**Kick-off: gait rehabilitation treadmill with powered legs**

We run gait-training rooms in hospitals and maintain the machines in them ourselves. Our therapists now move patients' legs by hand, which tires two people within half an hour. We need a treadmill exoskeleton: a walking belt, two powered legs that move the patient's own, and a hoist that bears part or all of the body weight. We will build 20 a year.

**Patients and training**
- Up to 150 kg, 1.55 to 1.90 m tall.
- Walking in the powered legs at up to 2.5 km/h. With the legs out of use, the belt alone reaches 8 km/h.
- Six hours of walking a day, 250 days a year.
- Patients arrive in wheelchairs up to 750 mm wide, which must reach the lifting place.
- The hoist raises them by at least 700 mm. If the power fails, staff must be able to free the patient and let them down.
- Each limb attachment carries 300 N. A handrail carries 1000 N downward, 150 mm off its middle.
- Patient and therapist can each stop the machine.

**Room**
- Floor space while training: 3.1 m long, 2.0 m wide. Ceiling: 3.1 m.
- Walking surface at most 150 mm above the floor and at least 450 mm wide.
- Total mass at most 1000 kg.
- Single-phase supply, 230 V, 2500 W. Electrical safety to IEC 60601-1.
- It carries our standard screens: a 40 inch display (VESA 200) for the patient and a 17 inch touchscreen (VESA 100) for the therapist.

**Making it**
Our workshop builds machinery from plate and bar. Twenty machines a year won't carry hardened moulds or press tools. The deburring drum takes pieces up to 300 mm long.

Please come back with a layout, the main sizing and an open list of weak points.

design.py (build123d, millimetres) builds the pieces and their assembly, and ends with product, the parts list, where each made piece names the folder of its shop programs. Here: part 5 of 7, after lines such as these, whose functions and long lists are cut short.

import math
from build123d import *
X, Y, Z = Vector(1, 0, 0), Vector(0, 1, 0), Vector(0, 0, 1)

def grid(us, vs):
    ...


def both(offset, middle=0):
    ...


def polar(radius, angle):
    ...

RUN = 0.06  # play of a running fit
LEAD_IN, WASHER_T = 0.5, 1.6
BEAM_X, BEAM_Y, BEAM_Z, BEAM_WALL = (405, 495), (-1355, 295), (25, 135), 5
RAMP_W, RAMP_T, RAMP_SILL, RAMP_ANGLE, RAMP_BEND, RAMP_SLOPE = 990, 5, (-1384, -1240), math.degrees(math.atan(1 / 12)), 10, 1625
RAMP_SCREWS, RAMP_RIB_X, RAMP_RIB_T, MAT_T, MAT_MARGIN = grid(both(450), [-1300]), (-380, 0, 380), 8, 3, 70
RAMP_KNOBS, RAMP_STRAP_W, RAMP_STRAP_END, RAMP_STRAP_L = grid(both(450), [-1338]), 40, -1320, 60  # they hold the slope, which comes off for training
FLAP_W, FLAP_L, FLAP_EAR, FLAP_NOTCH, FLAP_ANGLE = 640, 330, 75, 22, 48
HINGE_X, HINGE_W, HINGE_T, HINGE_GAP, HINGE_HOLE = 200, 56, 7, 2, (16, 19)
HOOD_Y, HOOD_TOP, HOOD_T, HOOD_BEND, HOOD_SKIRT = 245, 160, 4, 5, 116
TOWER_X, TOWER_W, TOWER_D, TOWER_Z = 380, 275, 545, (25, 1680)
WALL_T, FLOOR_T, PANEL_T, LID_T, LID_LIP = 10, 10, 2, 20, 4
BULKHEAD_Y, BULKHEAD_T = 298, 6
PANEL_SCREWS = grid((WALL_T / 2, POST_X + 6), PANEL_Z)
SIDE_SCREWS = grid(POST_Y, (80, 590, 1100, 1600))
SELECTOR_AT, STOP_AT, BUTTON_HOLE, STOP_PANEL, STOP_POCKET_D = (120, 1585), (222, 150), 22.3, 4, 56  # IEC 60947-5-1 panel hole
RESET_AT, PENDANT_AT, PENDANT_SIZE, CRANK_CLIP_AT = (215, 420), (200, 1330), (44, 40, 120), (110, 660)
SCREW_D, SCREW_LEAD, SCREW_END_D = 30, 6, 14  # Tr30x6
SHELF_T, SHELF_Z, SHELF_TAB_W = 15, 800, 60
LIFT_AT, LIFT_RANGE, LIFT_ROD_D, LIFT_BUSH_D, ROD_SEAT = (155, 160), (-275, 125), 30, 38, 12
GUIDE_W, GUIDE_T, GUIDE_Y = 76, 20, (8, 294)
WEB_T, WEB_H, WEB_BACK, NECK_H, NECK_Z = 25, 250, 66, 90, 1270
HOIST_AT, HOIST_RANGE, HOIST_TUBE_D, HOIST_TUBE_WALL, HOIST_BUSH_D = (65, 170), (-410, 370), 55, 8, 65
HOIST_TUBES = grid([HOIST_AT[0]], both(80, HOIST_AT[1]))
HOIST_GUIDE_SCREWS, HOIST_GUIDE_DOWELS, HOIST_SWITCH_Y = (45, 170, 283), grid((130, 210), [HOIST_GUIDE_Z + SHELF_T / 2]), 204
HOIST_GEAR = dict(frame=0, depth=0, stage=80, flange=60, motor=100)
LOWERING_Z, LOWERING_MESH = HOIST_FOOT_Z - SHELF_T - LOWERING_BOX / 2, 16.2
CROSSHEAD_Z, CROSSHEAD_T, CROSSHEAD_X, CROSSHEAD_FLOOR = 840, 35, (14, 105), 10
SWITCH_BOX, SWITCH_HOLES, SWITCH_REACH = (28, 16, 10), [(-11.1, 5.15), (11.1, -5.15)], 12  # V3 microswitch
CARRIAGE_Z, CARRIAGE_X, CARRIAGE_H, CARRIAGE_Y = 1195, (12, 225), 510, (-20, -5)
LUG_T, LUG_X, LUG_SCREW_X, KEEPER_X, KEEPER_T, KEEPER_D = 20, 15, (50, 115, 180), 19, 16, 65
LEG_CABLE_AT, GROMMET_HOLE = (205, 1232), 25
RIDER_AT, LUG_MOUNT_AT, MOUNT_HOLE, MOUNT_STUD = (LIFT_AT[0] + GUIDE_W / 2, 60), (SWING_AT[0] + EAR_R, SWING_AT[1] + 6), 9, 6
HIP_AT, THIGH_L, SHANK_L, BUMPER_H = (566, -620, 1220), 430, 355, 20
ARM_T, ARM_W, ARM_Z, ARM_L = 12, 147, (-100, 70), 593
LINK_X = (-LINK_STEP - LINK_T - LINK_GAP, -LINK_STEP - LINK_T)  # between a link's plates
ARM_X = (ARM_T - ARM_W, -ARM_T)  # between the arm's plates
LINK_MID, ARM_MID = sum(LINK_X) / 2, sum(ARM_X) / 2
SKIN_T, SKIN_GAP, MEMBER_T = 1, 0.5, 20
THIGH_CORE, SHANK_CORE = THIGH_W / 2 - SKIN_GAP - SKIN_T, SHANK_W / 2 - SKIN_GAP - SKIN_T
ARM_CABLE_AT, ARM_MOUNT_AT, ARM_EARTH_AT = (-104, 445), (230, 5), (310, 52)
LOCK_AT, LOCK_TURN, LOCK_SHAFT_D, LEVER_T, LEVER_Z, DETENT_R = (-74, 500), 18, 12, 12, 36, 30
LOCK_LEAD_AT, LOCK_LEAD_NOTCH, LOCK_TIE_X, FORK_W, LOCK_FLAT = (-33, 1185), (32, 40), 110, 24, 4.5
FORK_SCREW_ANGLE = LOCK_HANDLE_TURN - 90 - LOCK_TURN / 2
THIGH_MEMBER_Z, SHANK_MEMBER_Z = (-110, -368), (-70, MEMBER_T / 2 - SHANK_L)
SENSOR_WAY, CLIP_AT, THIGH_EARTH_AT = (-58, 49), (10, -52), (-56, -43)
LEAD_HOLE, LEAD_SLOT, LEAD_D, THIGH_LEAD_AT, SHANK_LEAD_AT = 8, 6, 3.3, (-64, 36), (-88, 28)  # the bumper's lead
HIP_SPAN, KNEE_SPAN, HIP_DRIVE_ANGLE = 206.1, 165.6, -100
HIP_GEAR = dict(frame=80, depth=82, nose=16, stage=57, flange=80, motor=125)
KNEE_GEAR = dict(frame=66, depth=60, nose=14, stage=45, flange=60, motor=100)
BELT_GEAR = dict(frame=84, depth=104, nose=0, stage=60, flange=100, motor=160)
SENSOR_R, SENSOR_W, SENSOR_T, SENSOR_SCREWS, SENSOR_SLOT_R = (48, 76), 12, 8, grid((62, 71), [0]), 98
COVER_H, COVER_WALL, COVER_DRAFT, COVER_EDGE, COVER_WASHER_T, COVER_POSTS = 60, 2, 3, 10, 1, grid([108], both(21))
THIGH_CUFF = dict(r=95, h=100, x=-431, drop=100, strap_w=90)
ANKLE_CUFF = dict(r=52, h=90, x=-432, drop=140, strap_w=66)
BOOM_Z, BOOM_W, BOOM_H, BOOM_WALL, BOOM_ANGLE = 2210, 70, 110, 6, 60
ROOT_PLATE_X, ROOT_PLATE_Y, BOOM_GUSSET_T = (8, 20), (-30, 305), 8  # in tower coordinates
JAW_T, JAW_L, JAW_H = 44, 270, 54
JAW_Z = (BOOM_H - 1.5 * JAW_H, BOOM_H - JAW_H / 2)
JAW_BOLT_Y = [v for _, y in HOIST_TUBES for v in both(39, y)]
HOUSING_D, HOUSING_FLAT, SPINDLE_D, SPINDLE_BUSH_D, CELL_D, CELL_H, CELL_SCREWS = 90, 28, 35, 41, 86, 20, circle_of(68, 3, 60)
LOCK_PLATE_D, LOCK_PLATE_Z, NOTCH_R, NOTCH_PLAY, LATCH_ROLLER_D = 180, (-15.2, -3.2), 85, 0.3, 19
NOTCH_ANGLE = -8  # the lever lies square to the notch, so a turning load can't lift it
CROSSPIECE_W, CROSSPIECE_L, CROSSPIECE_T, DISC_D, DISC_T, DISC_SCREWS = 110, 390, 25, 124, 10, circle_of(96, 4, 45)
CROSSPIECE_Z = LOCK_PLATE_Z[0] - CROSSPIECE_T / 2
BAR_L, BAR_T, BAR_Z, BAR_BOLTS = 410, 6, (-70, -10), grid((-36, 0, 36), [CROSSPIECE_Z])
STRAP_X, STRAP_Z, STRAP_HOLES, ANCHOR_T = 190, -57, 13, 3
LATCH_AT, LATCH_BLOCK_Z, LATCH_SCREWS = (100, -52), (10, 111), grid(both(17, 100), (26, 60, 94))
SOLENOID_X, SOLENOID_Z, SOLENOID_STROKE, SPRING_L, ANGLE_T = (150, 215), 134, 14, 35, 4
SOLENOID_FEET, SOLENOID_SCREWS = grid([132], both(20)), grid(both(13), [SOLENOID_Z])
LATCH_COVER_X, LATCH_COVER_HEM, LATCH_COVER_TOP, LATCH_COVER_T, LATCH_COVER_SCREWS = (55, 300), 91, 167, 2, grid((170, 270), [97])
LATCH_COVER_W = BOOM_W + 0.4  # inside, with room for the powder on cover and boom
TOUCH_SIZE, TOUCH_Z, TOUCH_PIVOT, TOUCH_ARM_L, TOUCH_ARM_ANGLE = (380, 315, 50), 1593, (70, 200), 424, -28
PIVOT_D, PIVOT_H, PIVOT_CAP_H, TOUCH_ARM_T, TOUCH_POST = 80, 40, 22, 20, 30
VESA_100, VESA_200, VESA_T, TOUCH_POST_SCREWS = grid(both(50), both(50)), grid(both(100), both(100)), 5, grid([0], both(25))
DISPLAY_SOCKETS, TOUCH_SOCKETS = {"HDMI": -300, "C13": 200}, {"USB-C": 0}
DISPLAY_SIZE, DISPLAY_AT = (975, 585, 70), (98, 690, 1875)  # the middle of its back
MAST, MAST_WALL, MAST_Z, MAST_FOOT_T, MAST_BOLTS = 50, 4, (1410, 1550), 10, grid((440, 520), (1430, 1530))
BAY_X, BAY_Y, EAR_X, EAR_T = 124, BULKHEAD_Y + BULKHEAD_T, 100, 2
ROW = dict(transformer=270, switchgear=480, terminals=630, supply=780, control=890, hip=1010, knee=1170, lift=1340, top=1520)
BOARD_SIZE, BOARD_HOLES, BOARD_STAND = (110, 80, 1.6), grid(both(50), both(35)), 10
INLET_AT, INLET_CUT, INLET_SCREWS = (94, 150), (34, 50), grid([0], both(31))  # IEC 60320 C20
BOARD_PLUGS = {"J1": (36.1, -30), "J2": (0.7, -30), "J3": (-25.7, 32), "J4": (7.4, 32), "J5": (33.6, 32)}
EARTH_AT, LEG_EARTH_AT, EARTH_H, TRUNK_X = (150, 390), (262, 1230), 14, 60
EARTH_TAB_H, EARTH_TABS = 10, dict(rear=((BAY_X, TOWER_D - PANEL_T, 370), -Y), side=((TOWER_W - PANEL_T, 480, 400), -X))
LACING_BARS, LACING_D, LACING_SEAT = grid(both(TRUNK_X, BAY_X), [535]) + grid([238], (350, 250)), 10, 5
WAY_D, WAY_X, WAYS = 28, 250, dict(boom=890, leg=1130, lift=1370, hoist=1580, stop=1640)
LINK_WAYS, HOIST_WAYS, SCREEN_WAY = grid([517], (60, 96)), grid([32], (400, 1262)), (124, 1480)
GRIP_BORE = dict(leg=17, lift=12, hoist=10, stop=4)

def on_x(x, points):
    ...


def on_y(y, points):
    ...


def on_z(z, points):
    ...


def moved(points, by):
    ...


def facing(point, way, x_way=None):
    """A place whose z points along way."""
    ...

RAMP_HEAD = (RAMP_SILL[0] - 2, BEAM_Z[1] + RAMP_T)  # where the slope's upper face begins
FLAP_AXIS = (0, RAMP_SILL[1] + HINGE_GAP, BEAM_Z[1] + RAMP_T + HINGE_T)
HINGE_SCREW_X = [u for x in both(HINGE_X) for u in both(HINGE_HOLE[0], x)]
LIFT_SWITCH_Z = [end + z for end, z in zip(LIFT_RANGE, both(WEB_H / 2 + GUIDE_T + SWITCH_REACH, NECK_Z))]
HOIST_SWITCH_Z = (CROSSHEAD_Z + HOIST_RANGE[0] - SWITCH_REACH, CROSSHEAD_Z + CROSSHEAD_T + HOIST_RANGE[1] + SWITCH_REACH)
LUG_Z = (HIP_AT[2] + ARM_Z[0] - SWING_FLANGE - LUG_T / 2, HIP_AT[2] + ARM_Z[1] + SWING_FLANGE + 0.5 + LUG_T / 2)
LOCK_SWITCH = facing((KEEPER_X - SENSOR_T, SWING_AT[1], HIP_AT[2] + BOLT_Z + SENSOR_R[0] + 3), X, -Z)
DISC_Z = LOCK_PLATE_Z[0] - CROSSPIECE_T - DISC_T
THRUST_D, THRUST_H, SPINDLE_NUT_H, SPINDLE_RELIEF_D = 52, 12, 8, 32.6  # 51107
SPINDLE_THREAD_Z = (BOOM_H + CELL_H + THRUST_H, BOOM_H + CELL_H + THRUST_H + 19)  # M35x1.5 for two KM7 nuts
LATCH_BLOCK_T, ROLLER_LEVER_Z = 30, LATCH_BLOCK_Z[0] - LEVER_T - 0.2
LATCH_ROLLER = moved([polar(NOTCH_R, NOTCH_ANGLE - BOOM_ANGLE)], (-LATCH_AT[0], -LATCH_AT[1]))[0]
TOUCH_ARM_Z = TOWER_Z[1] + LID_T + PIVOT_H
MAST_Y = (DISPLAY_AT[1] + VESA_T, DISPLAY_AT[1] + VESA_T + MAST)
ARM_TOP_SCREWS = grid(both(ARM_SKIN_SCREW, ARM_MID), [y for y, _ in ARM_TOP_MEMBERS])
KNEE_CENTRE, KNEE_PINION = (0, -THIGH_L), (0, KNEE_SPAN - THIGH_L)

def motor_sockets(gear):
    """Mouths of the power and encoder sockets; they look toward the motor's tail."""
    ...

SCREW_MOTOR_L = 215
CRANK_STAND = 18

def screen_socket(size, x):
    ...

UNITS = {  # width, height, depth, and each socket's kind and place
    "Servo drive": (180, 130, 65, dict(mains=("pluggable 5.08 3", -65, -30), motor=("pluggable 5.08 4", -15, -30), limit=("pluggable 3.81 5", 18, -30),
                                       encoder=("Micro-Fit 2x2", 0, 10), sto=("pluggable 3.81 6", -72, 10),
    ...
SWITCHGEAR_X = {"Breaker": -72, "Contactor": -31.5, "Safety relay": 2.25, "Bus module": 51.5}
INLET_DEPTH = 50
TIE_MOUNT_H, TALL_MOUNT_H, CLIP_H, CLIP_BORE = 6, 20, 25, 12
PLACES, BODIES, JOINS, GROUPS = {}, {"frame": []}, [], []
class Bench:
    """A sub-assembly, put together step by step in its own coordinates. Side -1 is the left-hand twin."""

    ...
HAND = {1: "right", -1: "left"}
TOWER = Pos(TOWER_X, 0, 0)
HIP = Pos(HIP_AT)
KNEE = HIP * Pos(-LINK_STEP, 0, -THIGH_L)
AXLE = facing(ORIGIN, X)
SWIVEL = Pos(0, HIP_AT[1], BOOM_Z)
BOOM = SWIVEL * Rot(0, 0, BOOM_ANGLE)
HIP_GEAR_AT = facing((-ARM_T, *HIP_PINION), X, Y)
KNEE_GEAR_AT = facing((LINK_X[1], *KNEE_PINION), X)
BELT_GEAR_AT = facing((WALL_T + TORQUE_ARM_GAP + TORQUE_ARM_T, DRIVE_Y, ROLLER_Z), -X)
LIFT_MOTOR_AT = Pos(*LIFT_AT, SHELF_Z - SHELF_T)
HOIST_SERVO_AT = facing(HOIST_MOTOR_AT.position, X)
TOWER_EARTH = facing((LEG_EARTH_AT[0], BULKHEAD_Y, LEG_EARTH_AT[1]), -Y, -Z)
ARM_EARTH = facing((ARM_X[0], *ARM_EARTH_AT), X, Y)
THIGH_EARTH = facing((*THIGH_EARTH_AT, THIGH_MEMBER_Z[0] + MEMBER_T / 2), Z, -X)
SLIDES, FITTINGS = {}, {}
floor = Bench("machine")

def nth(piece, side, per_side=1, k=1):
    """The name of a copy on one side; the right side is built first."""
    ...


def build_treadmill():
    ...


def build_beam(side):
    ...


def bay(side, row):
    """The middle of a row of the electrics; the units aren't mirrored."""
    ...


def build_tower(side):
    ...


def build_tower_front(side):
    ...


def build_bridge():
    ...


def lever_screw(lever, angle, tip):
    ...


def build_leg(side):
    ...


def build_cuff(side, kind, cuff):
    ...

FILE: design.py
def build_latch(boom):
    boom.put("Latch block", way=-Y)
    boom.screw("Cap screw M6x40", on_y(-BOOM_W / 2 - LATCH_BLOCK_T, LATCH_SCREWS), -Y)
    boom.put("Latch shaft", Pos(LATCH_AT), travel=150, body="latch")
    reach = math.degrees(math.atan2(LATCH_ROLLER[1], LATCH_ROLLER[0]))
    for piece, z, angle, screw_angle, way in (("Roller lever", ROLLER_LEVER_Z, reach, 180, -Z), ("Fork lever", LATCH_BLOCK_Z[1], 90, FORK_SCREW_ANGLE, Z)):
        lever = boom.within(BOOM * Pos(*LATCH_AT, z) * Rot(0, 0, angle), "latch")
        lever.put(piece, way=way)
        lever_screw(lever, screw_angle, (LOCK_SHAFT_D - RUN) / 2)
    stud = boom.within(BOOM * Pos(*polar(NOTCH_R, NOTCH_ANGLE - BOOM_ANGLE), ROLLER_LEVER_Z), "latch")
    stud.put("Latch roller", way=-Z)
    stud.put("Nut M8", Pos(0, 0, LEVER_T))
    coil = Bench("solenoid set", BOOM, body="hoist")
    _, plunger = coil.unit(["Solenoid", ("Solenoid plunger", "plunger")])
    coil.put("Solenoid bracket", way=-X)
    coil.screw("Button screw M4x10", on_x(SOLENOID_X[0] - ANGLE_T, SOLENOID_SCREWS), -X)
    coil.put("Latch spring", facing((SOLENOID_X[1], 0, SOLENOID_Z), X), X)
    coil.put("Large washer", facing((SOLENOID_X[1] + SPRING_L, 0, SOLENOID_Z), X), X, body="plunger")
    coil.screw("Button screw M6x12", [(SOLENOID_X[1] + SPRING_L + WASHER_T, 0, SOLENOID_Z)], X, "plunger")
    boom.fit(coil)
    boom.screw("Button screw M5x10", on_z(BOOM_H + ANGLE_T, SOLENOID_FEET), Z)
    boom.put("Plunger pin", Pos(LATCH_AT[0], 0, SOLENOID_Z + 6 - 28), body="plunger", press=plunger)


def build_hanger(boom):
    bench = Bench("hanger", SWIVEL, body="hanger")
    cross = bench.put("Hanger crosspiece", Pos(0, 0, CROSSPIECE_Z))
    bench.put("Swivel lock plate")
    hub = Bench("spindle", SWIVEL, body="hanger")
    disc = hub.put("Swivel disc", Pos(0, 0, DISC_Z))
    hub.put("Swivel spindle", way=-Z, travel=250, weld=disc)
    bench.fit(hub, -Z, 250)
    bench.screw("Cap screw M8x45", on_z(DISC_Z, DISC_SCREWS), -Z)
    for turn in (0, 180):
        end = bench.within(SWIVEL * Rot(0, 0, turn) * Pos(0, CROSSPIECE_L / 2, 0))
        end.put("Edge trim", way=-Z, glue=end.put("Hanger bar", way=Y))
        end.put("Hanger clamp plate", Pos(0, BAR_T, 0), Y)
        end.screw("Cap screw M8x30", on_y(2 * BAR_T, BAR_BOLTS), Y)
    for x, y in grid(both(STRAP_X), both(CROSSPIECE_L / 2 - ANCHOR_T / 2)):
        bench.unit(["Buckle stalk", "Buckle button"], Pos(x, y, STRAP_Z) * Rot(0, 0, 180 * (y > 0)), -Z)
    bench.put_all("Hanger rod", [facing((x, 0, STRAP_Z), Y) for x in both(STRAP_X)])
    for way in (1, -1):
        bench.screw("Cap screw M8x25", on_y(way * (CROSSPIECE_L / 2 + BAR_T), grid(both(STRAP_X), [STRAP_Z])), Y * way)
    bench.put("Swivel washer", Pos(0, 0, LOCK_PLATE_Z[1]), travel=200)
    boom.fit(bench, -Z, 250)
    boom.step([boom.copy("Thrust bearing housing washer", Pos(0, 0, BOOM_H + CELL_H)),
               boom.copy("Thrust bearing shaft washer", Pos(0, 0, BOOM_H + CELL_H + THRUST_H / 2), "hanger")])
    for rise in (0, SPINDLE_NUT_H):
        nut = boom.put("Spindle lock nut", Pos(0, 0, SPINDLE_THREAD_Z[0] + rise), body="hanger")
    boom.put("Spindle cap", Pos(0, 0, SPINDLE_THREAD_Z[1] - 21), body="hanger", press=nut)
    return cross


def build_boom():
    boom = Bench("boom", BOOM, body="hoist")
    root = boom.within(TOWER * Pos(0, 0, BOOM_Z))
    tube = boom.put("Boom")
    plate = root.put("Boom root plate", way=X, weld=tube)
    root.put("Lower boom gusset", Pos(0, 0, -BOOM_GUSSET_T), -Z, weld=[tube, plate])
    gusset = root.put("Upper boom gusset", Pos(0, 0, BOOM_H), weld=[tube, plate])
    housing = boom.put("Swivel housing", way=-X, weld=tube)
    boom.put("Swivel bush", way=-Z, press=housing)
    boom.put("Swivel bush", Pos(0, 0, BOOM_H - 25), press=housing)
    boom.put("Load cell", Pos(0, 0, BOOM_H))
    boom.screw("Cap screw M6x20", on_z(BOOM_H + CELL_H - 10, CELL_SCREWS), Z)
    build_latch(boom)
    build_hanger(boom)
    root.put("Tube grommet", Pos(*HOIST_TUBES[1], BOOM_H + BOOM_GUSSET_T), press=gusset)
    top = floor.within(root.frame, "hoist")
    top.fit(boom)
    for turn, way in ((180, -Z), (0, X)):
        for z in JAW_Z[::-1]:
            top.put("Boom clamp", Pos(*HOIST_AT, z) * Rot(0, 0, turn), way, 150)
    top.screw("Cap screw M10x100", on_x(HOIST_AT[0] + 1 + JAW_T, grid(JAW_BOLT_Y, JAW_Z)), X)


TOUCH_ARM = TOWER * Pos(*TOUCH_PIVOT, TOUCH_ARM_Z) * Rot(0, 0, TOUCH_ARM_ANGLE)
TOUCH = TOWER * Pos(*moved([polar(TOUCH_ARM_L, TOUCH_ARM_ANGLE)], TOUCH_PIVOT)[0], TOUCH_Z)
TOUCH_BACK = TOUCH * facing((0, -TOUCH_POST / 2 - VESA_T, 0), -Y, X)
DISPLAY_BACK = facing(DISPLAY_AT, -Y, X)


def build_screens():
    arm = floor.within(TOUCH_ARM, side=-1)
    arm.put("Pivot base", Pos(0, 0, -PIVOT_H))
    arm.put("Touchscreen arm")
    arm.put("Pivot cap", Pos(0, 0, TOUCH_ARM_T))
    arm.screw("Cap screw M12x90", [(0, 0, TOUCH_ARM_T + PIVOT_CAP_H - 12)], Z)
    post = Bench("touchscreen", TOUCH, -1)
    post.put("Touchscreen post")
    back = post.within(TOUCH_BACK)
    back.put("Touchscreen plate", Pos(0, 0, -VESA_T))
    back.screw("Countersunk screw M6x20", on_z(0, TOUCH_POST_SCREWS), Z)
    back.unit(["Touchscreen", "Touchscreen glass"])
    back.screw("Button screw M4x12", on_z(-VESA_T, VESA_100), -Z)
    arm.fit(post, X)
    arm.put("Pivot cap", Pos(TOUCH_ARM_L, 0, TOUCH_ARM_T))
    arm.screw("Cap screw M12x50", [(TOUCH_ARM_L, 0, TOUCH_ARM_T + PIVOT_CAP_H - 12)], Z)
    mast = Bench("display bracket")
    foot = mast.put("Display foot", Pos(TOWER_X - MAST_FOOT_T, 0, 0))
    upright = mast.put("Display post", Pos(TOWER_X, MAST_Y[0], MAST_Z[0]), X, weld=foot)
    reach = mast.put("Display arm", Pos(0, MAST_Y[0], DISPLAY_AT[2]), -X, weld=upright)
    mast.within(DISPLAY_BACK).put("Display plate", Pos(0, 0, -VESA_T), weld=reach)
    floor.fit(mast, -X)
    floor.screw("Cap screw M8x20", on_x(TOWER_X - MAST_FOOT_T, MAST_BOLTS), -X)
    back = floor.within(DISPLAY_BACK)
    back.unit(["Display", "Display glass", "Speaker bar"], way=Y, travel=750)
    back.screw("Cap screw M6x16", on_z(-VESA_T, VESA_200), -Z)


def earthed_panel(side, which, piece, place, travel):
    bench, (at, inward) = Bench(f"{HAND[side]} {which} panel", TOWER, side), EARTH_TABS[which]
    panel = bench.put(piece, place)
    bench.put("Earth tab", facing(at, inward), inward, weld=panel)
    floor.within(TOWER, side=side).fit(bench, -inward, travel)
    return panel


def fit_rear_panel(side):
    tower = floor.within(TOWER * Pos(0, TOWER_D, 0), side=side)
    panel = earthed_panel(side, "rear", f"Rear panel {HAND[side]}", Pos(0, TOWER_D, 0), 12)
    tower.screw("Button screw M4x10", on_y(0, PANEL_SCREWS), Y)
    tower.put("Panel grommet", facing((SCREEN_WAY[0], 0, SCREEN_WAY[1]), Y), Y, press=panel)
    if side > 0:
        tower.put("Mains inlet", Pos(INLET_AT[0], 0, INLET_AT[1]), Y)
        tower.screw("Button screw M4x10", on_y(3, moved(INLET_SCREWS, INLET_AT)), Y)
        clip = tower.put("Crank clip", Pos(CRANK_CLIP_AT[0], 0, CRANK_CLIP_AT[1]), Y)
        tower.put_all("Nut M4", [facing(point, -Y) for point in on_y(-PANEL_T, moved(INLET_SCREWS, INLET_AT) + [CRANK_CLIP_AT])], -Y, 60)
        tower.put("Hand crank", Pos(CRANK_CLIP_AT[0], CRANK_STAND, CRANK_CLIP_AT[1]), -Z, clamp=clip)
        tower.put("Stop pendant", Pos(PENDANT_AT[0], 0, PENDANT_AT[1]), Y, magnet=panel)


def close_covers(side):
    hand = HAND[side]
    arm, thigh, shank = (floor.within(frame, f"{hand} {link}", side) for frame, link in ((HIP, "arm"), (HIP, "thigh"), (KNEE, "shank")))
    for link, stud in ((floor.within(TOWER, side=side), TOWER_EARTH), (arm, ARM_EARTH), (thigh, THIGH_EARTH)):
        link.within(link.frame * stud).put("Nut M5", Pos(0, 0, EARTH_H + 1.6), travel=15)
    for link, title, core, member_z in ((shank, "Shank", SHANK_CORE, SHANK_MEMBER_Z), (thigh, "Thigh", THIGH_CORE, THIGH_MEMBER_Z)):
        link.put(f"{title} rear skin", way=-Y)
        link.put(f"{title} front skin", Pos(0, core, 0), Y)
        for way in (1, -1):
            link.screw("Button screw M4x8", on_y(way * (core + SKIN_T), grid([LINK_MID], member_z)), Y * way)
    arm.put("Arm top skin", way=-Y, travel=480)
    arm.screw("Button screw M4x8", on_z(ARM_Z[1], ARM_TOP_SCREWS), Z)
    for cover, piece in ((arm.within(HIP * AXLE * Rot(0, 0, HIP_DRIVE_ANGLE)), "Hip cover"), (thigh.within(KNEE * AXLE), "Knee cover")):
        cover.put(piece)
        cover.put_all("Cover washer", [Pos(point) for point in on_z(COVER_H + COVER_WALL, COVER_POSTS)])
        cover.screw("Button screw M5x10", on_z(COVER_H + COVER_WALL + COVER_WASHER_T, COVER_POSTS), Z)
    tower = floor.within(TOWER, side=side)
    tower.put("Nut M5", facing((EARTH_AT[0], BAY_Y + EARTH_H + 1.6, EARTH_AT[1]), Y), Y, 20)
    panel = earthed_panel(side, "side", "Hoist side panel" if side > 0 else "Side panel", Pos(TOWER_W - PANEL_T, 0, 0), 100)
    tower.screw("Button screw M4x10", on_x(TOWER_W, SIDE_SCREWS), X)
    if side > 0:
        tower.put("Crank hole plug", facing((TOWER_W, HOIST_AT[1], LOWERING_Z), X), X, press=panel)


def build_ramp():
    bench = Bench("ramp sill")
    plate = bench.put("Ramp sill")
    bench.put("Ramp end plate", way=-Z, weld=plate)
    bench.put("Nip guard", way=-Z, weld=plate)
    sill, flap = bench.within(Pos(FLAP_AXIS)), bench.within(Pos(FLAP_AXIS) * Rot(FLAP_ANGLE, 0, 0), "flap")
    for x in both(HINGE_X):
        sill.step([sill.copy("Friction hinge fixed leaf", Pos(x, 0, 0)), flap.copy("Friction hinge moving leaf", Pos(x, 0, 0))])
    sill.screw("Countersunk screw M5x12", on_z(0, grid(HINGE_SCREW_X, [-HINGE_HOLE[1]])), Z)
    flap.put("Bridge flap", way=Y)
    flap.screw("Countersunk screw M5x12", on_z(0, grid(HINGE_SCREW_X, [HINGE_HOLE[1]])), Z)
    floor.fit(bench, -Y, 500)
    floor.screw("Countersunk screw M5x12", on_z(BEAM_Z[1] + RAMP_T, RAMP_SCREWS), Z)
    slope = Bench("ramp")
    ramp = slope.put("Ramp")
    slope.put_all("Ramp rib", [Pos(x, 0, 0) for x in RAMP_RIB_X], -Z, weld=ramp)
    slope.put_all("Ramp strap", [Pos(x, 0, 0) for x, _ in RAMP_KNOBS], weld=ramp)
    slope.put("Ramp mat", Pos(0, *RAMP_HEAD) * Rot(RAMP_ANGLE, 0, 0), glue=ramp)
    floor.fit(slope, Z, 200)
    floor.put_all("Ramp knob", [Pos(point) for point in on_z(BEAM_Z[1] + 2 * RAMP_T, RAMP_KNOBS)])


# ================================================================ wiring
HARNESSES = []
PLUG_L = {"pluggable": 10, "Micro-Fit": 8, "RJ45": 22, "HDMI": 30, "USB-C": 20, "M12": 40, "M12 power 4": 46, "C13": 44,
          "ferrule": 5, "ring": 11, "spade": 12, "lead": 0}
CORE_COLOURS = ("brown", "blue", "black", "white", "grey", "pink", "violet", "red")
POWER_X, SIGNAL_X = both(TRUNK_X)
FROM_ABOVE = {"transformer": 400, "contactor feed": 550, "contactor load": 550, "safety relay": 550, "bus module": 550, "right ac": 650,
              "right dc": 700, "supply": 700, "left dc": 750, "left lift board signals": 1400, "left knee drive bus in": 1250,
              "bus module bus": 600, "bus module lift": 600, "bus module status": 550}

class Loom:
    """A harness. Each free length is that of a fair curve from one end or hold through the fitter's points to the next."""

    def __init__(self, name):
        self.words = {"name": name, "ends": {}, "holds": {}, "runs": [], "wires": [], "cables": []}
        self.spots, self.pins, self.trunks = {}, {}, {}
        HARNESSES.append(self.words)

    def end(self, name, bench, on, by, at, out, row=X, **words):
        self.words["ends"][name] = {"on": on, "by": by, "at": bench.point(at), "out": bench.way(out), "row": bench.way(row), **words}
        self.spots[name] = bench.point(Vector(at) + out * PLUG_L.get(by, PLUG_L[by.split()[0]])), bench.way(out)
        return name

    def socket(self, name, side, row, copy, key, **words):
        unit = copy.rpartition("-")[0]
        kind, x, z = UNITS[unit][3][key]
        terminals = {"row": Z, "pitch": 4} if unit == "Safety relay" else {"pitch": 6} if kind == "ferrule" else {}
        return self.end(name, bay(side, row), copy, kind, (x + SWITCHGEAR_X.get(unit, 0), UNITS[unit][2], z), Y, **terminals, **words)

    def header(self, name, side, ref, **words):
        self.words["ends"][name] = {"board": nth("Reversing board", side), "ref": ref, "out": list(Y), **words}
        self.spots[name] = bay(side, "lift").point((-BOARD_PLUGS[ref][0], BOARD_STAND + 24, BOARD_PLUGS[ref][1])), Y
        return name

    def hold(self, bench, at, along, **words):
        name = f"hold {len(self.words['holds']) + 1}"
        self.spots[name] = bench.point(at), bench.way(along)
        self.words["holds"][name] = {"at": bench.point(at), "along": bench.way(along), **words}
        return name

    def mount(self, bench, at, face, along, bundle, piece="Tie mount", way=None, travel=40):
        """Cables that lie still are tied to stuck mounts, the ends of moving loops to screwed ones."""
        height = TALL_MOUNT_H if piece == "Tall tie mount" else TIE_MOUNT_H
        copy = bench.put(piece, facing(at[1], face, along), way or face, travel, **({"glue": at[0]} if piece == "Tie mount" else {}))
        return self.hold(bench, Vector(at[1]) + face * (height + bundle / 2), along, tie=copy)

    def lace(self, side, bar, z, beside, along, bundle):
        at = Vector(*LACING_BARS[bar], z) + beside * (LACING_D + bundle) / 2
        return self.hold(floor.within(TOWER, side=side), at, along, tie=nth("Lacing bar", side, len(LACING_BARS), bar + 1))

    def trunk(self, side, x, z, bundle):
        """The tie at this height on the bar at x from the middle of the bay."""
        ties = self.trunks.setdefault(side, {})
        if z not in ties:
            ties[z] = self.lace(side, int(side * x > 0), z, -Y, Z, min(bundle, 12) if z > ROW["hip"] else bundle)
        return ties[z]

    def drop(self, name, side, x, bundle):
        """A branch leaves the trunk under its plug, unless it comes from above."""
        z = FROM_ABOVE.get(name, 50 * round(self.spots[name][0][2] / 50) - 100)
        self.run(self.trunk(side, x, z, bundle), name, **({"cover": "ties"} if x == POWER_X else {}))
        return name

    def close_trunks(self):
        for ties in self.trunks.values():
            self.run(*(ties[z] for z in sorted(ties)), slack=0.035, cover="ties")

    def run(self, *stations, length=None, slack=0, **words):
        via, points = [stations[0]], []
        for station in stations[1:]:
            if not isinstance(station, str):
                points.append(station)
                continue
            path, tangents = [Vector(point) for point in (self.spots[via[-1]][0], *points, self.spots[station][0])], []
            for name, onward in ((via[-1], path[1] - path[0]), (station, path[-2] - path[-1])):
                way = Vector(self.spots[name][1])
                tangents.append(way if name in self.words["ends"] or way.dot(onward) > 0 else -way)
            chord = sum((b - a).length for a, b in zip(path, path[1:]))
            fair = Edge.make_spline(path, [tangents[0], -tangents[1]], scale=False).length if points else Edge.make_bezier(
                path[0], path[0] + tangents[0] * chord * 0.45, path[1] + tangents[1] * chord * 0.45, path[1]).length
            via, points = via + [length or math.ceil(fair + 0.5 + min(slack * fair, 7) * (fair > 180)), *points, station], []
        self.words["runs"].append({"via": via, **words})

    def pin(self, name):
        self.pins[name] = self.pins.get(name, 0) + 1
        return str(self.pins[name])

    def wires(self, a, b, nets, size, amps, kind="mm2"):
        colours = {"L": "brown", "N": "blue", "P": "green-yellow", "+": "red", "G": "black"}
        for net in nets.split():
            self.words["wires"].append([net, f"{a}.{self.pin(a)}", f"{b}.{self.pin(b)}", f"{size} {kind} {colours.get(net[0], 'violet')}", amps * (net != "PE")])

    def cable(self, a, b, kind, d, nets="", amps=0.05, pins=""):
        cores = [[net, self.pin(a), self.pin(b), "green-yellow" if net == "PE" else colour, amps * (net != "PE")] for net, colour in zip(nets.split(), CORE_COLOURS)]
        for core, pin in zip(cores, pins):
            core[1] = pin
        self.words["cables"].append({"kind": kind, "d": d, "from": a, "to": b, **({"cores": cores} if cores else {"amps": amps})})


DRIVE_ROWS = [(1, "hip"), (1, "knee"), (1, "top"), (-1, "hip"), (-1, "knee"), (-1, "supply")]
MAINS_AMPS, LIFT_AMPS = dict(hip=3.6, knee=2, top=2, supply=7), 8.5  # each at its rating; the belt runs that fast only with the legs at rest


def drive_socket(loom, side, row, key, **words):
    name = f"{HAND[side]} {dict(supply='belt', top='hoist').get(row, row)} drive {key.replace('_', ' ')}"
    return loom.socket(name, side, row, f"Servo drive-{DRIVE_ROWS.index((side, row)) + 1}", key, **words)


def link_towers(loom, x, way, bundle, cover):
    """Down one tower, across under the connecting plate and up the other."""
    (y, z), clips = way, {}
    for side in HAND:
        tower, reach = floor.within(TOWER, side=side), BAY_X + side * x
        clips[side] = loom.mount(floor, ("Connecting plate-1", (side * (180 + x / 2), TOWER_D - HOOD_T, 2 * z / 3)), -Y, X, bundle, way=-Z, travel=90)
        dodge = [tower.point((75, y - 20, z))] if reach > BAY_X and way == LINK_WAYS[1] else []
        loom.run(loom.trunk(side, x, 200, bundle), *dodge, tower.point((WALL_T + 4, y, z)), tower.point((-12, y, z)), clips[side], cover=cover)
    loom.run(*clips.values(), cover=cover)


def power_harness():
    loom, bundle = Loom("Power"), 20
    right = floor.within(TOWER)

    def unit(name, side, row, copy, key):
        return loom.drop(loom.socket(name, side, row, copy, key), side, POWER_X, bundle)

    for name in ("breaker", "contactor"):
        for key in ("feed", "load"):
            unit(f"{name} {key}", 1, "switchgear", f"{name.title()}-1", key)
    unit("transformer", 1, "transformer", "Transformer-1", "row")
    unit("safety relay", 1, "switchgear", "Safety relay-1", "row")
    unit("bus module", 1, "switchgear", "Bus module-1", "power")
    unit("bus module status", 1, "switchgear", "Bus module-1", "status")
    unit("supply", 1, "supply", "Power supply-1", "row")
    unit("control supply", 1, "control", "Control supply-1", "row")
    unit("computer", -1, "top", "Computer-1", "power")
    for side, hand in HAND.items():
        tower = floor.within(TOWER, side=side)
        for key in ("ac", "dc"):
            unit(f"{hand} {key}", side, "terminals", nth("Terminal block", side), key)
        earth = loom.end(f"{hand} earth", tower, FITTINGS[f"{hand} bay", "earth"], "ring M5", (EARTH_AT[0], BAY_Y + EARTH_H, EARTH_AT[1]), -X, Y)
        loom.run(loom.trunk(side, POWER_X, 400 - 50 * side, bundle), tower.point((EARTH_AT[0] - 45, BAY_Y + 70, EARTH_AT[1])), earth)
        for k, (which, (at, inward)) in enumerate(EARTH_TABS.items()):
            tab = loom.end(f"{hand} {which} panel", tower, f"Earth tab-{2 * k + 1 + (side < 0)}", "spade 6.3", Vector(at) + inward * EARTH_TAB_H, inward, Z)
            loom.run(loom.trunk(side, POWER_X, 500 + 50 * side, bundle), tower.point(Vector(at) + inward * 75 - Z * 25 * k), tab)
            loom.wires(f"{hand} ac", tab, "PE", 2.5, 0)
        stop = loom.end(f"{hand} stop", tower, nth("Emergency stop contacts", side), "ferrule", (STOP_AT[0], STOP_AT[1] + 17, TOWER_Z[1] - 18), Y, pitch=5)
        loom.run(loom.trunk(side, POWER_X, 1550, bundle), through_bulkhead(loom, side, "stop"), stop, cover="ties")
    inlet = loom.end("inlet", right, "Mains inlet-1", "spade 6.3", (INLET_AT[0], TOWER_D - INLET_DEPTH, INLET_AT[1]), -Y, pitch=10)
    loom.run(inlet, right.point((INLET_AT[0] - 10, 460, INLET_AT[1] + 35)), loom.trunk(1, POWER_X, 250, bundle))
    display = loom.end("display", floor.within(DISPLAY_BACK), "Display-1", "C13", screen_socket(DISPLAY_SIZE, DISPLAY_SOCKETS["C13"]), -Y)
    loom.run(loom.trunk(1, POWER_X, 1400, bundle), *map(right.point, [(110, 470, SCREEN_WAY[1] - 10), (SCREEN_WAY[0], TOWER_D - 15, SCREEN_WAY[1]),
             (SCREEN_WAY[0], TOWER_D + 15, SCREEN_WAY[1]), (110, 640, 1380), (0, 670, 1320), (-80, 672, 1450)]), display)
    limits = loom.drop(drive_socket(loom, 1, "top", "limit"), 1, POWER_X, bundle)
    for k, net, tie_z in ((1, "TOP_FREE", 1350), (0, "LOW_FREE", 550)):
        x, z = HOIST_WAYS[k]
        switch = loom.end(f"hoist limit {k + 1}", right, f"Hoist limit switch-{k + 1}", "lead", (WALL_T + 5, HOIST_SWITCH_Y + SWITCH_BOX[0] / 2, HOIST_SWITCH_Z[k]), Y, Z)
        loom.run(switch, right.point((x, BULKHEAD_Y - 10, z)), right.point((x, BAY_Y + 100, z)), loom.trunk(1, POWER_X, tie_z, bundle))
        loom.cable(limits, switch, "2x0.25 cable", 3.6, f"+24V_SENSOR {net}")
    link_towers(loom, POWER_X, LINK_WAYS[1], 20, "conduit 17")
    loom.wires("inlet", "breaker feed", "L N", 2.5, 11)
    loom.wires("inlet", "right earth", "PE", 2.5, 0)
    loom.wires("breaker load", "transformer", "L_FUSED N_FUSED", 2.5, 11)
    loom.wires("transformer", "right ac", "L1 N1", 2.5, 10.8)
    loom.wires("right ac", "contactor feed", "L1 N1", 2.5, 9.8)
    loom.wires("contactor load", "right ac", "L2 N2", 2.5, 9.8)
    loom.wires("right ac", "left ac", "L2 N2 PE", 2.5, 8)
    loom.wires("right ac", "supply", "L2 N2 PE", 1.5, 2)
    loom.wires("right ac", "control supply", "L1 N1 PE", 1.5, 0.6)
    loom.cable("right ac", "display", "3x1.5 cable", 7.4, "L1 N1 PE", 0.4)
    loom.wires("supply", "right dc", "+24V GND", 6, 2 * LIFT_AMPS)
    loom.wires("control supply", "right dc", "+24V_CONTROL GND", 1.5, 4.5)
    for net, amps in (("+24V_CONTROL", 2.5), ("+24V", LIFT_AMPS), ("GND", LIFT_AMPS + 2.5)):
        loom.wires("right dc", "left dc", net, 2.5, amps)
    for a, b, amps in (("right dc", "safety relay", 0.3), ("right dc", "bus module", 1.5), ("left dc", "computer", 2.5)):
        loom.wires(a, b, "+24V_CONTROL GND", 0.75, amps)
    for hand in HAND.values():
        loom.wires(f"{hand} earth", f"{hand} ac", "PE", 2.5, 0)
    for side, row in DRIVE_ROWS:
        plug = loom.drop(drive_socket(loom, side, row, "mains"), side, POWER_X, bundle)
        if row == "top":  # sheathed, as it passes the rear panel's grommet
            loom.cable(f"{HAND[side]} ac", plug, "3x1.5 cable", 7.4, "L2 N2 PE", MAINS_AMPS[row])
        else:
            loom.wires(f"{HAND[side]} ac", plug, "L2 N2 PE", 1.5, MAINS_AMPS[row])
    for side, hand in HAND.items():
        board = loom.drop(loom.header(f"{hand} lift board", side, "J1", keyed="coding pins"), side, POWER_X, bundle)
        loom.wires(f"{hand} dc", board, "+24V GND", 2.5, LIFT_AMPS)
    safety_circuit(loom, bundle)
    loom.close_trunks()


def safety_circuit(loom, bundle):
    """A stop brakes the drives, then takes their torque off and drops the contactor; only the reset button arms them again."""
    right, (x, z), relay = floor.within(TOWER), SCREEN_WAY, "safety relay"
    pendant = loom.end("pendant", right, "Stop pendant-1", "lead", (PENDANT_AT[0], TOWER_D + PENDANT_SIZE[1] / 2, PENDANT_AT[1]), -Z)
    loom.run(loom.trunk(1, POWER_X, 1550, bundle), *map(right.point, [(100, 490, z + 15), (x, TOWER_D - 15, z + 6), (x, TOWER_D + 15, z + 6), (140, 595, 1380),
             (145, 600, 620), (195, 600, 520), (240, 595, 620), (205, 570, 1200)]), pendant)
    loom.cable(relay, pendant, "4x0.25 cable", 4.8, "PENDANT_A1 PENDANT_A2 PENDANT_B1 PENDANT_B2", 0.03)
    for channel in "AB":  # both tower buttons lie in both channels
        for k, (a, b) in enumerate(((relay, "right stop"), ("right stop", "left stop"), ("left stop", relay))):
            loom.wires(a, b, f"STOP_{channel}{k + 1}", 0.5, 0.03)
    loom.wires(relay, "contactor load", "COIL", 0.75, 0.2)
    loom.wires("contactor feed", "right dc", "GND +24V_CONTROL", 0.75, 0.2)
    reset = loom.end("reset", right, "Reset contacts-1", "ferrule", (RESET_AT[0] - 10, RESET_AT[1], TOWER_Z[1] - 18), -X, Y, pitch=8)
    loom.run(loom.trunk(1, POWER_X, 1550, bundle), reset, cover="ties")
    loom.wires("contactor load", reset, "FEEDBACK", 0.5, 0.03)  # through the mirror contact, so a welded contactor can't be reset
    loom.wires(reset, relay, "RESET", 0.5, 0.03)
    loom.wires(relay, "bus module status", "STOPPING ARMED", 0.5, 0.03)
    for hand in HAND.values():
        loom.wires(f"{hand} lift board", relay, f"BOLTED>{hand.upper()}_BOLTED", 0.5, 0.03)
    # Hips and knees have torque only while both arms are bolted and both bumpers are free.
    for chain, drives in (("LEGS", [(side, row) for side in HAND for row in ("hip", "knee")]), ("BASE", [(1, "top"), (-1, "supply")])):
        plugs = [relay] + [loom.drop(drive_socket(loom, side, row, "sto", keyed="coding pins"), side, POWER_X, bundle) for side, row in drives]
        for a, b in zip(plugs, plugs[1:]):
            loom.cable(a, b, "3x0.25 cable", 3.9, f"STO_{chain}_A STO_{chain}_B STO_0V")


def signal_drop(loom, side, name):
    return loom.drop(name, side, SIGNAL_X, 10)


def board_signals(loom, source, side):
    loom.cable(signal_drop(loom, side, source), signal_drop(loom, side, loom.header(f"{HAND[side]} lift board signals", side, "J3")),
               "8x0.14 screened cable", 5.4, "RUN_UP RUN_DOWN ENC_A ENC_B GND JOG_FEED TOP_FREE LOW_FREE")


BUS_ORDER = [(-1, "knee"), (-1, "hip"), (-1, "supply"), (1, "hip"), (1, "knee"), (1, "top")]


def bus_harness():
    loom = Loom("Bus")
    module = {key: loom.socket(f"bus module {key}", 1, "switchgear", "Bus module-1", key, keyed="coding pins") for key in ("bus", "lift")}
    for (side, row), (next_side, next_row) in zip(BUS_ORDER, BUS_ORDER[1:]):
        a, b = drive_socket(loom, side, row, "bus_out", keyed="labels"), drive_socket(loom, next_side, next_row, "bus_in", keyed="labels")
        if side == next_side:
            loom.run(a, list((Vector(loom.spots[a][0]) + Vector(loom.spots[b][0])) / 2 + Y * 60), b)
        else:
            signal_drop(loom, side, a)
            signal_drop(loom, next_side, b)
        loom.cable(a, b, "Cat6", 5)
    loom.cable(signal_drop(loom, 1, drive_socket(loom, *BUS_ORDER[-1], "bus_out", keyed="labels")), signal_drop(loom, 1, module["bus"]), "Cat6", 5)
    board_signals(loom, module["lift"], 1)
    link_towers(loom, SIGNAL_X, LINK_WAYS[0], 5, "ties")
    loom.close_trunks()


def computer_harness():
    loom, left = Loom("Computer"), floor.within(TOWER, side=-1)
    bus, io, video, touch = (loom.socket(f"computer {key}", -1, "top", "Computer-1", key) for key in ("bus", "io", "video", "touch"))
    loom.cable(signal_drop(loom, -1, bus), signal_drop(loom, -1, drive_socket(loom, *BUS_ORDER[0], "bus_in", keyed="labels")), "Cat6", 5)
    board_signals(loom, io, -1)
    (x, z), arm = SCREEN_WAY, floor.within(TOUCH_ARM, side=-1)
    display = loom.end("display", floor.within(DISPLAY_BACK), "Display-1", "HDMI", screen_socket(DISPLAY_SIZE, DISPLAY_SOCKETS["HDMI"]), -Y)
    loom.run(video, *map(left.point, [(x, TOWER_D - 15, z - 4), (x, TOWER_D + 15, z - 4), (100, 640, 1340), (-50, 670, 1220), (-170, 672, 1400)]), display)
    loom.cable(video, display, "HDMI cable", 6)
    back = floor.within(TOUCH_BACK, side=-1)
    screen = loom.end("touchscreen", back, "Touchscreen-1", "USB-C", screen_socket(TOUCH_SIZE, 0), -Y)
    lid = loom.mount(left, ("Left tower lid-1", (x, 460, TOWER_Z[1] + LID_T)), Z, Y, 4)
    ties = [loom.mount(arm, ("Touchscreen arm-1", (reach, 0, 0)), -Z, X, 4, way=Y, travel=80) for reach in (110, 330)]
    loom.run(touch, *map(left.point, [(x, TOWER_D - 15, z + 5), (x, TOWER_D + 10, z + 5), (x, 600, 1600), (x, 560, 1712)]), lid, left.point((135, 260, 1715)),
             left.point((122, 175, 1725)), *ties, *map(back.point, [(-45, 60, -55), (-20, -170, -50), (0, -195, -15)]), screen)
    loom.cable(touch, screen, "USB cable", 4, amps=3)
    loom.close_trunks()


def through_bulkhead(loom, side, way, *plugs):
    """A split grommet that grips the bundle in the bulkhead; the cables of the plugs in the bay turn back to it."""
    tower = floor.within(TOWER, side=side)
    grommet = tower.put(f"Split grommet {GRIP_BORE[way]}", facing((WAY_X, BAY_Y, WAYS[way]), Y), Y, 20, press=nth("Bulkhead", side))
    grip = loom.hold(tower, (WAY_X, BAY_Y - BULKHEAD_T / 2, WAYS[way]), Y, by=grommet)
    for plug in plugs:
        start, end = Vector(loom.spots[plug][0]), Vector(tower.point((WAY_X + 2, LACING_BARS[2][1], WAYS[way])))
        loom.run(plug, floor.point((start + end) / 2 + Y * min(0.5 * (end - start).length, 80)), list(end), grip)
    return grip


def servo_ends(loom, side, row, title, bench, gear, power):
    """Both cables of a servo motor; gives the plugs at the drive and at the motor."""
    kind, d, amps, plug = power
    near = [drive_socket(loom, side, row, key, fitted_in_place=True) for key in ("motor", "encoder")]
    far = [loom.end(f"{title.lower()} {key}", bench, nth(f"{title} servo motor", side if row != "supply" else 1), by, at, X, Y)
           for key, by, at in zip(("motor", "encoder"), (plug, "M12 5"), motor_sockets(gear))]
    loom.cable(near[0], far[0], kind, d, "U V W PE", amps)
    loom.cable(near[1], far[1], "4x0.14 screened robot cable", 4.4, "+5V 0V DATA+ DATA-", 0.1)
    return near, far


def leg_harness(side):
    hand, loom, bundle = HAND[side], Loom(f"{HAND[side].title()} leg"), 16
    tower, carriage, arm, thigh = (floor.within(frame, body, side) for frame, body in
                                   ((TOWER, "frame"), (TOWER, f"{hand} carriage"), (HIP, f"{hand} arm"), (HIP, f"{hand} thigh")))
    plugs, motors, sensors = [], {}, {}
    for row, place, gear, amps, cover in (("hip", HIP_GEAR_AT, HIP_GEAR, 3.8, HIP * AXLE * Rot(0, 0, HIP_DRIVE_ANGLE)), ("knee", KNEE_GEAR_AT, KNEE_GEAR, 2.5, KNEE * AXLE)):
        near, motors[row] = servo_ends(loom, side, row, row.title(), arm.within(HIP * place), gear, ("4x0.5 screened robot cable", 6.2, amps, "M12 power 4"))
        under, limit = arm.within(cover), drive_socket(loom, side, row, "limit", fitted_in_place=True)
        sensor = loom.end(f"{row} sensor", under, nth("Proximity sensor", side, 2, 1 + (row == "knee")), "lead", (SENSOR_R[1], 0, SENSOR_T / 2), X, Y)
        sensors[row] = (sensor, under.point((SENSOR_SLOT_R, 0, -5)))
        loom.cable(limit, sensor, "3x0.14 robot cable", 3.5, "+24V_SENSOR 0V LIMIT", pins="152")
        plugs += near + [limit]
    shank = floor.within(KNEE, f"{hand} shank", side)
    lock = loom.end("lock switch", carriage.within(TOWER * LOCK_SWITCH), nth("Lock switch", side), "lead", (SENSOR_R[1], 0, 2), X, Y)
    bumper = loom.end("bumper", shank, nth("Shank bumper", side), "lead", (*SHANK_LEAD_AT, -SHANK_L), Z)
    plugs.append(loom.header("guard plug", side, "J5", fitted_in_place=True, keyed="coding pins"))
    loom.cable(plugs[-1], bumper, "2x0.14 robot cable", LEAD_D, "+24V_AUX EDGE_FREE")
    loom.cable(plugs[-1], lock, "3x0.14 robot cable", 3.5, "EDGE_FREE GND BOLTED")
    earths = [loom.end(f"{part} earth", link.within(link.frame * stud), FITTINGS[f"{hand} {part}", "earth"], "ring M5", (0, 0, EARTH_H), X, Z)
              for part, link, stud in (("tower", tower, TOWER_EARTH), ("arm", arm, ARM_EARTH), ("thigh", thigh, THIGH_EARTH))]
    for ring in map(loom.words["ends"].get, earths[:2]):  # these go on with their studs
        ring["after"] = ring["on"]
    for a, b in zip(earths, earths[1:]):
        loom.wires(a, b, "PE", 1.5, 0, "mm2 flex")
    fixed = loom.lace(side, 3, 1040, Vector(1, -1).normalized(), Z, bundle)
    loom.run(through_bulkhead(loom, side, "leg", *plugs), fixed, cover="braid")
    loom.run(earths[0], tower.point((258, 250, 1150)), fixed)
    rider = loom.mount(carriage, (nth("Carriage guide", side, 2), (*RIDER_AT, NECK_Z - (WEB_H + GUIDE_T) / 2)), X, Z, bundle, "Screwed tie mount", travel=100)
    loom.run(fixed, tower.point((230, 232, 950)), tower.point((220, 150, 875)), tower.point((208, 64, 980)), rider, length=545, cover="braid")
    plate = loom.hold(carriage, (LEG_CABLE_AT[0], sum(CARRIAGE_Y) / 2, LEG_CABLE_AT[1]), Y, by=nth("Carriage grommet", side))
    lug = loom.mount(carriage, (nth("Hinge lug", side, 2), (*LUG_MOUNT_AT, LUG_Z[0])), X, Z, bundle, "Tall tie mount")
    loom.run(rider, plate, carriage.point((245, -68, 1200)), lug, cover="braid")
    root = loom.hold(arm, (*ARM_CABLE_AT, ARM_Z[0]), Z, by=nth("Arm grommet", side))
    loom.run(lug, arm.point((-10, 505, -235)), root, length=400, cover="braid")
    for plug in motors["hip"]:
        loom.run(root, plug)
    loom.run(root, earths[1])
    behind = loom.hold(carriage, (LOCK_TIE_X, CARRIAGE_Y[0] - TIE_MOUNT_H - 1.75, LOCK_LEAD_AT[1]), X, tie=FITTINGS[carriage.body, "mount"])
    loom.run(plate, *map(carriage.point, [(203, -48, 1205), (180, -36, LOCK_LEAD_AT[1])]), behind,
             *map(carriage.point, [(KEEPER_X + KEEPER_T, *LOCK_LEAD_AT), (KEEPER_X, *LOCK_LEAD_AT), (0, -48, LOCK_LEAD_AT[1] + 5)]), lock)
    inner = loom.hold(arm, (ARM_X[0] + TALL_MOUNT_H + CLIP_BORE / 2, *ARM_MOUNT_AT), Y, tie=FITTINGS[arm.body, "mount"])
    outer = loom.mount(arm, (f"{hand.title()} arm outer plate-1", (ARM_X[1], 230, 30)), -X, Y, 3.5, way=Z, travel=100)
    loom.run(root, arm.point((-112, 390, 5)), inner, cover="braid")
    loom.run(*sensors["hip"], arm.point((-25, 135, 0)), outer, arm.point((-75, 410, 28)), root)
    top = loom.hold(thigh, (LINK_X[0] + CLIP_H, *CLIP_AT), Z, by=FITTINGS[thigh.body, "clip"])
    loom.run(inner, arm.point((-96, 75, 5)), top, length=275, cover="braid")
    for plug in motors["knee"]:
        loom.run(top, plug)
    loom.run(top, thigh.point((-94, -20, -88)), earths[2])
    low = loom.mount(thigh, (nth("Knee gearbox", side), (SENSOR_WAY[0], KNEE_GEAR["frame"] / 2, KNEE_PINION[1])), Y, Z, 6)
    loom.run(*sensors["knee"], thigh.point((-48, 28, -312)), low, *map(thigh.point, [(*SENSOR_WAY, THIGH_MEMBER_Z[0] - 15), (*SENSOR_WAY, THIGH_MEMBER_Z[0] + 8), (-80, 28, -84)]), top)
    above = loom.hold(thigh, (*THIGH_LEAD_AT, THIGH_MEMBER_Z[1] - MEMBER_T / 2 + 3), Z, by=FITTINGS[thigh.body, "grommet"])
    below = loom.hold(shank, (*SHANK_LEAD_AT, SHANK_MEMBER_Z[0] + MEMBER_T / 2 - 3), Z, by=FITTINGS[shank.body, "grommet"])
    turn = [shank.point((SHANK_LEAD_AT[0] + 5 + 5 * k, *polar(35, 60 * k))) for k in range(7)]  # once round the knee's hub, as a clock spring
    loom.run(bumper, below, length=SHANK_L + SHANK_MEMBER_Z[0] + 4)  # taut, clear of the cuff's carriage
    loom.run(below, *turn, above, low)


def lift_harness(side):
    loom, tower, bundle = Loom(f"{HAND[side].title()} lift"), floor.within(TOWER, side=side), 12
    power, inputs = (loom.header(name, side, ref, fitted_in_place=True) for name, ref in (("motor plug", "J2"), ("switch plug", "J4")))
    fork = through_bulkhead(loom, side, "lift", power, inputs)
    upper, *lower = (loom.lace(side, 3, z, -X if z > SHELF_Z else -Y, Z, bundle) for z in (1500, 1270, 1180, 930, 660))
    loom.run(fork, *lower, cover="ties")
    loom.run(fork, upper)
    motor = loom.end("motor", tower.within(TOWER * LIFT_MOTOR_AT), nth("Lift motor", side), "lead", (26, 0, 10 - SCREW_MOTOR_L), X, Y)
    loom.run(lower[-1], motor)
    loom.cable(power, motor, "2x1.5 cable", 6.6, "MOTOR_A MOTOR_B", LIFT_AMPS)
    loom.cable(power, motor, "4x0.25 screened cable", 4.8, "+24V_AUX GND ENC_A ENC_B")
    for k, nets, hold in ((1, "+24V_AUX TOP_FREE", upper), (0, "EDGE_FREE LOW_FREE", lower[-2])):
        at = (LIFT_AT[0] + SWITCH_BOX[0] / 2, BULKHEAD_Y - 5, LIFT_SWITCH_Z[k])
        switch = loom.end(f"limit {k + 1}", tower, nth("Lift limit switch", side, 2, k + 1), "lead", at, X, Z)
        loom.run(hold, switch)
        loom.cable(inputs, switch, "2x0.25 cable", 3.6, nets)
    selector = loom.end("selector", tower, nth("Height selector contacts", side), "ferrule", (SELECTOR_AT[0] + 10, 36, SELECTOR_AT[1]), X, Z, pitch=8)
    loom.run(upper, tower.point((235, 150, SELECTOR_AT[1])), selector)
    loom.cable(inputs, selector, "3x0.25 cable", 3.9, "JOG_FEED JOG_UP JOG_DOWN")  # the computer feeds the rocker only between sessions


def hoist_harness():
    loom, tower = Loom("Hoist motor"), floor.within(TOWER)
    near, far = servo_ends(loom, 1, "top", "Hoist", tower.within(TOWER * HOIST_SERVO_AT), HOIST_GEAR, ("4x0.5 screened cable", 6.2, 2.5, "M12 power 4"))
    fork = loom.mount(tower, ("Right tower wall-1", (WALL_T, HOIST_AT[1], 1520)), X, Z, 9, way=-Y, travel=30)
    loom.run(through_bulkhead(loom, 1, "hoist", *near), *map(tower.point, on_z(WAYS["hoist"], [(WAY_X, 245), (195, 196), (95, 190)])), fork, cover="ties")
    for plug in far:
        loom.words["ends"][plug]["after"] = "@hoist drive"
        loom.run(fork, plug)


def boom_harness():
    loom, bundle = Loom("Boom"), 9
    tower, boom = floor.within(TOWER), floor.within(BOOM, "hoist")
    plug = loom.socket("bus module", 1, "switchgear", "Bus module-1", "boom", fitted_in_place=True)
    rising, fixed = loom.lace(1, 2, 700, Y, Z, bundle), loom.lace(1, 3, 820, Vector(-1, 1).normalized(), Z, bundle)
    loom.run(plug, tower.point((205, 430, 510)), rising, tower.point((WAY_X, BAY_Y + 10, WAYS["boom"])), tower.point((WAY_X - 3, BULKHEAD_Y - 5, WAYS["boom"])), fixed, cover="braid")
    foot = loom.hold(tower, (*HOIST_TUBES[1], CROSSHEAD_Z + CROSSHEAD_FLOOR / 2), Z, by="Tube grommet-1")
    head = loom.hold(tower, (*HOIST_TUBES[1], BOOM_Z + BOOM_H + BOOM_GUSSET_T / 2), Z, by="Tube grommet-2")
    loom.run(fixed, *map(tower.point, on_y(HOIST_TUBES[1][1], [(228, 615), (147, 522), (66, 615)])), foot, length=720, cover="braid")
    clips = [loom.mount(boom, ("Boom-1", (x, 0, BOOM_H)), Z, X, bundle) for x in (560, 340)]
    loom.run(foot, head, tower.point((45, 200, BOOM_Z + BOOM_H + 58)), boom.point((690, 8, BOOM_H + 24)), *clips, cover="braid")
    coil = loom.end("solenoid", boom, "Solenoid-1", "lead", (SOLENOID_X[1], -15, SOLENOID_Z), X, Z)
    cell = loom.end("load cell", boom, "Load cell-1", "lead", (*polar(CELL_D / 2, 35), BOOM_H + CELL_H / 2), X, Y)
    loom.run(clips[1], boom.point((260, -17, SOLENOID_Z - 3)), coil)
    beside = loom.mount(boom, ("Boom-1", (262, 18, BOOM_H)), Z, X, 4.4)
    loom.run(clips[1], beside, *map(boom.point, on_z(BOOM_H + 8, [(148, 31.5), (90, 29)])), cell)
    loom.cable(plug, coil, "2x0.34 robot cable", 4.2, "SOLENOID GND", 1.25)
    loom.cable(plug, cell, "4x0.14 screened robot cable", 4.4, "EXC+ EXC- SIG+ SIG-")


def belt_harness():
    loom, tower = Loom("Belt motor"), floor.within(TOWER, side=-1)
    near, far = servo_ends(loom, -1, "supply", "Belt", tower.within(TOWER * BELT_GEAR_AT), BELT_GEAR, ("4x1.0 screened cable", 7.6, 7, "M12 power 4"))
    low, high = (loom.lace(-1, 2, z, Y, Z, 11) for z in (460, 560))
    loom.run(low, high)
    for drive, motor in zip(near, far):
        loom.run(motor, low)
        loom.run(high, tower.point((180, 445, 700)), drive)


def lay_harnesses():
    for side in HAND:
        leg_harness(side)
        lift_harness(side)
    for harness in (hoist_harness, boom_harness, belt_harness, power_harness, bus_harness, computer_harness):
        harness()
    for harness in HARNESSES:
        harness["after"] = floor.steps[-1]["put"][0]


def build_machine():
    build_treadmill()
    for stage in (build_beam, build_tower):
        for side in HAND:
            stage(side)
    build_bridge()
    for stage in (build_tower_front, build_leg, fit_rear_panel):
        for side in HAND:
            stage(side)
    build_boom()
    build_screens()
    lay_harnesses()
    boom = floor.within(BOOM, "hoist")
    boom.put("Latch cover")
    for way in (1, -1):
        boom.screw("Button screw M4x8", on_y(way * (LATCH_COVER_W / 2 + LATCH_COVER_T), LATCH_COVER_SCREWS), Y * way)
    for side in HAND:
        close_covers(side)
        build_cuff(side, "thigh", THIGH_CUFF)
        build_cuff(side, "ankle", ANKLE_CUFF)
    build_ramp()


def mirror_of(part):
    """The axis square to the plane about which a piece is symmetric, and twice that plane's offset."""
    middle, spots = part.bounding_box().center(), [face.center(CenterOf.MASS) for face in part.faces()]
    for axis in (Y, X, Z):
        shift = axis * (2 * middle.dot(axis))
        if all(any((spot - axis * (2 * spot.dot(axis)) + shift - other).length < 0.05 for other in spots) for spot in spots):
            return axis, shift
    raise ValueError("a piece without a mirror plane needs a left-hand version")


def copies(piece, part):
    """All copies of a piece. On the left a symmetric piece is turned so that it lies as the mirror image of the right one."""
    placed, symmetry = [], (X, Vector()) if piece.startswith("Left") else None
    for place, side in PLACES[piece]:
        if side < 0:
            axis, shift = symmetry = symmetry or mirror_of(part)
            left = Bench(piece, place, side)
            x_way, z_way = (left.way(way - axis * (2 * way.dot(axis))) for way in (X, Z))
            place = Location(Plane(origin=left.point(shift), x_dir=x_way, z_dir=z_way))
        placed.append(place * part)
    return placed


# ================================================================ motion
JOINTS, STOPS, LOOPS, COUPLES, FOLLOWERS, SPRINGS, DRIVES = [], [], [], [], [], [], []


def joint(name, kind, on, moves, at, axis, travel=None, **words):
    JOINTS.append({"name": name, "type": kind, "on": on, "moves": moves, "at": list(at), "axis": list(axis), **({"range": list(travel)} if travel else {}), **words})


def stops(name, travel, moving, fixed):
    STOPS.extend({"joint": name, "at": end, "between": [a, b]} for end, a, b in zip(travel, moving, fixed))


def screw_drive(name, moves, at, travel, title, motor, side=1, **rating):
    joint(name, "slide", "frame", moves, at, Z, travel)  # a limit switch ends the travel each way; the screw locks itself
    joint(f"{name} screw", "hinge", "frame", f"{name} screw", at, Z)
    COUPLES.append({"follows": f"{name} screw", "drive": name, "ratio": -360 / SCREW_LEAD, "unit": True,
                    "between": [nth(f"{title} screw", side), nth(f"{title} nut", side)]})
    DRIVES.append({"joint": name, "by": [nth(motor, side), nth(f"{motor} sleeve", side)], **rating})
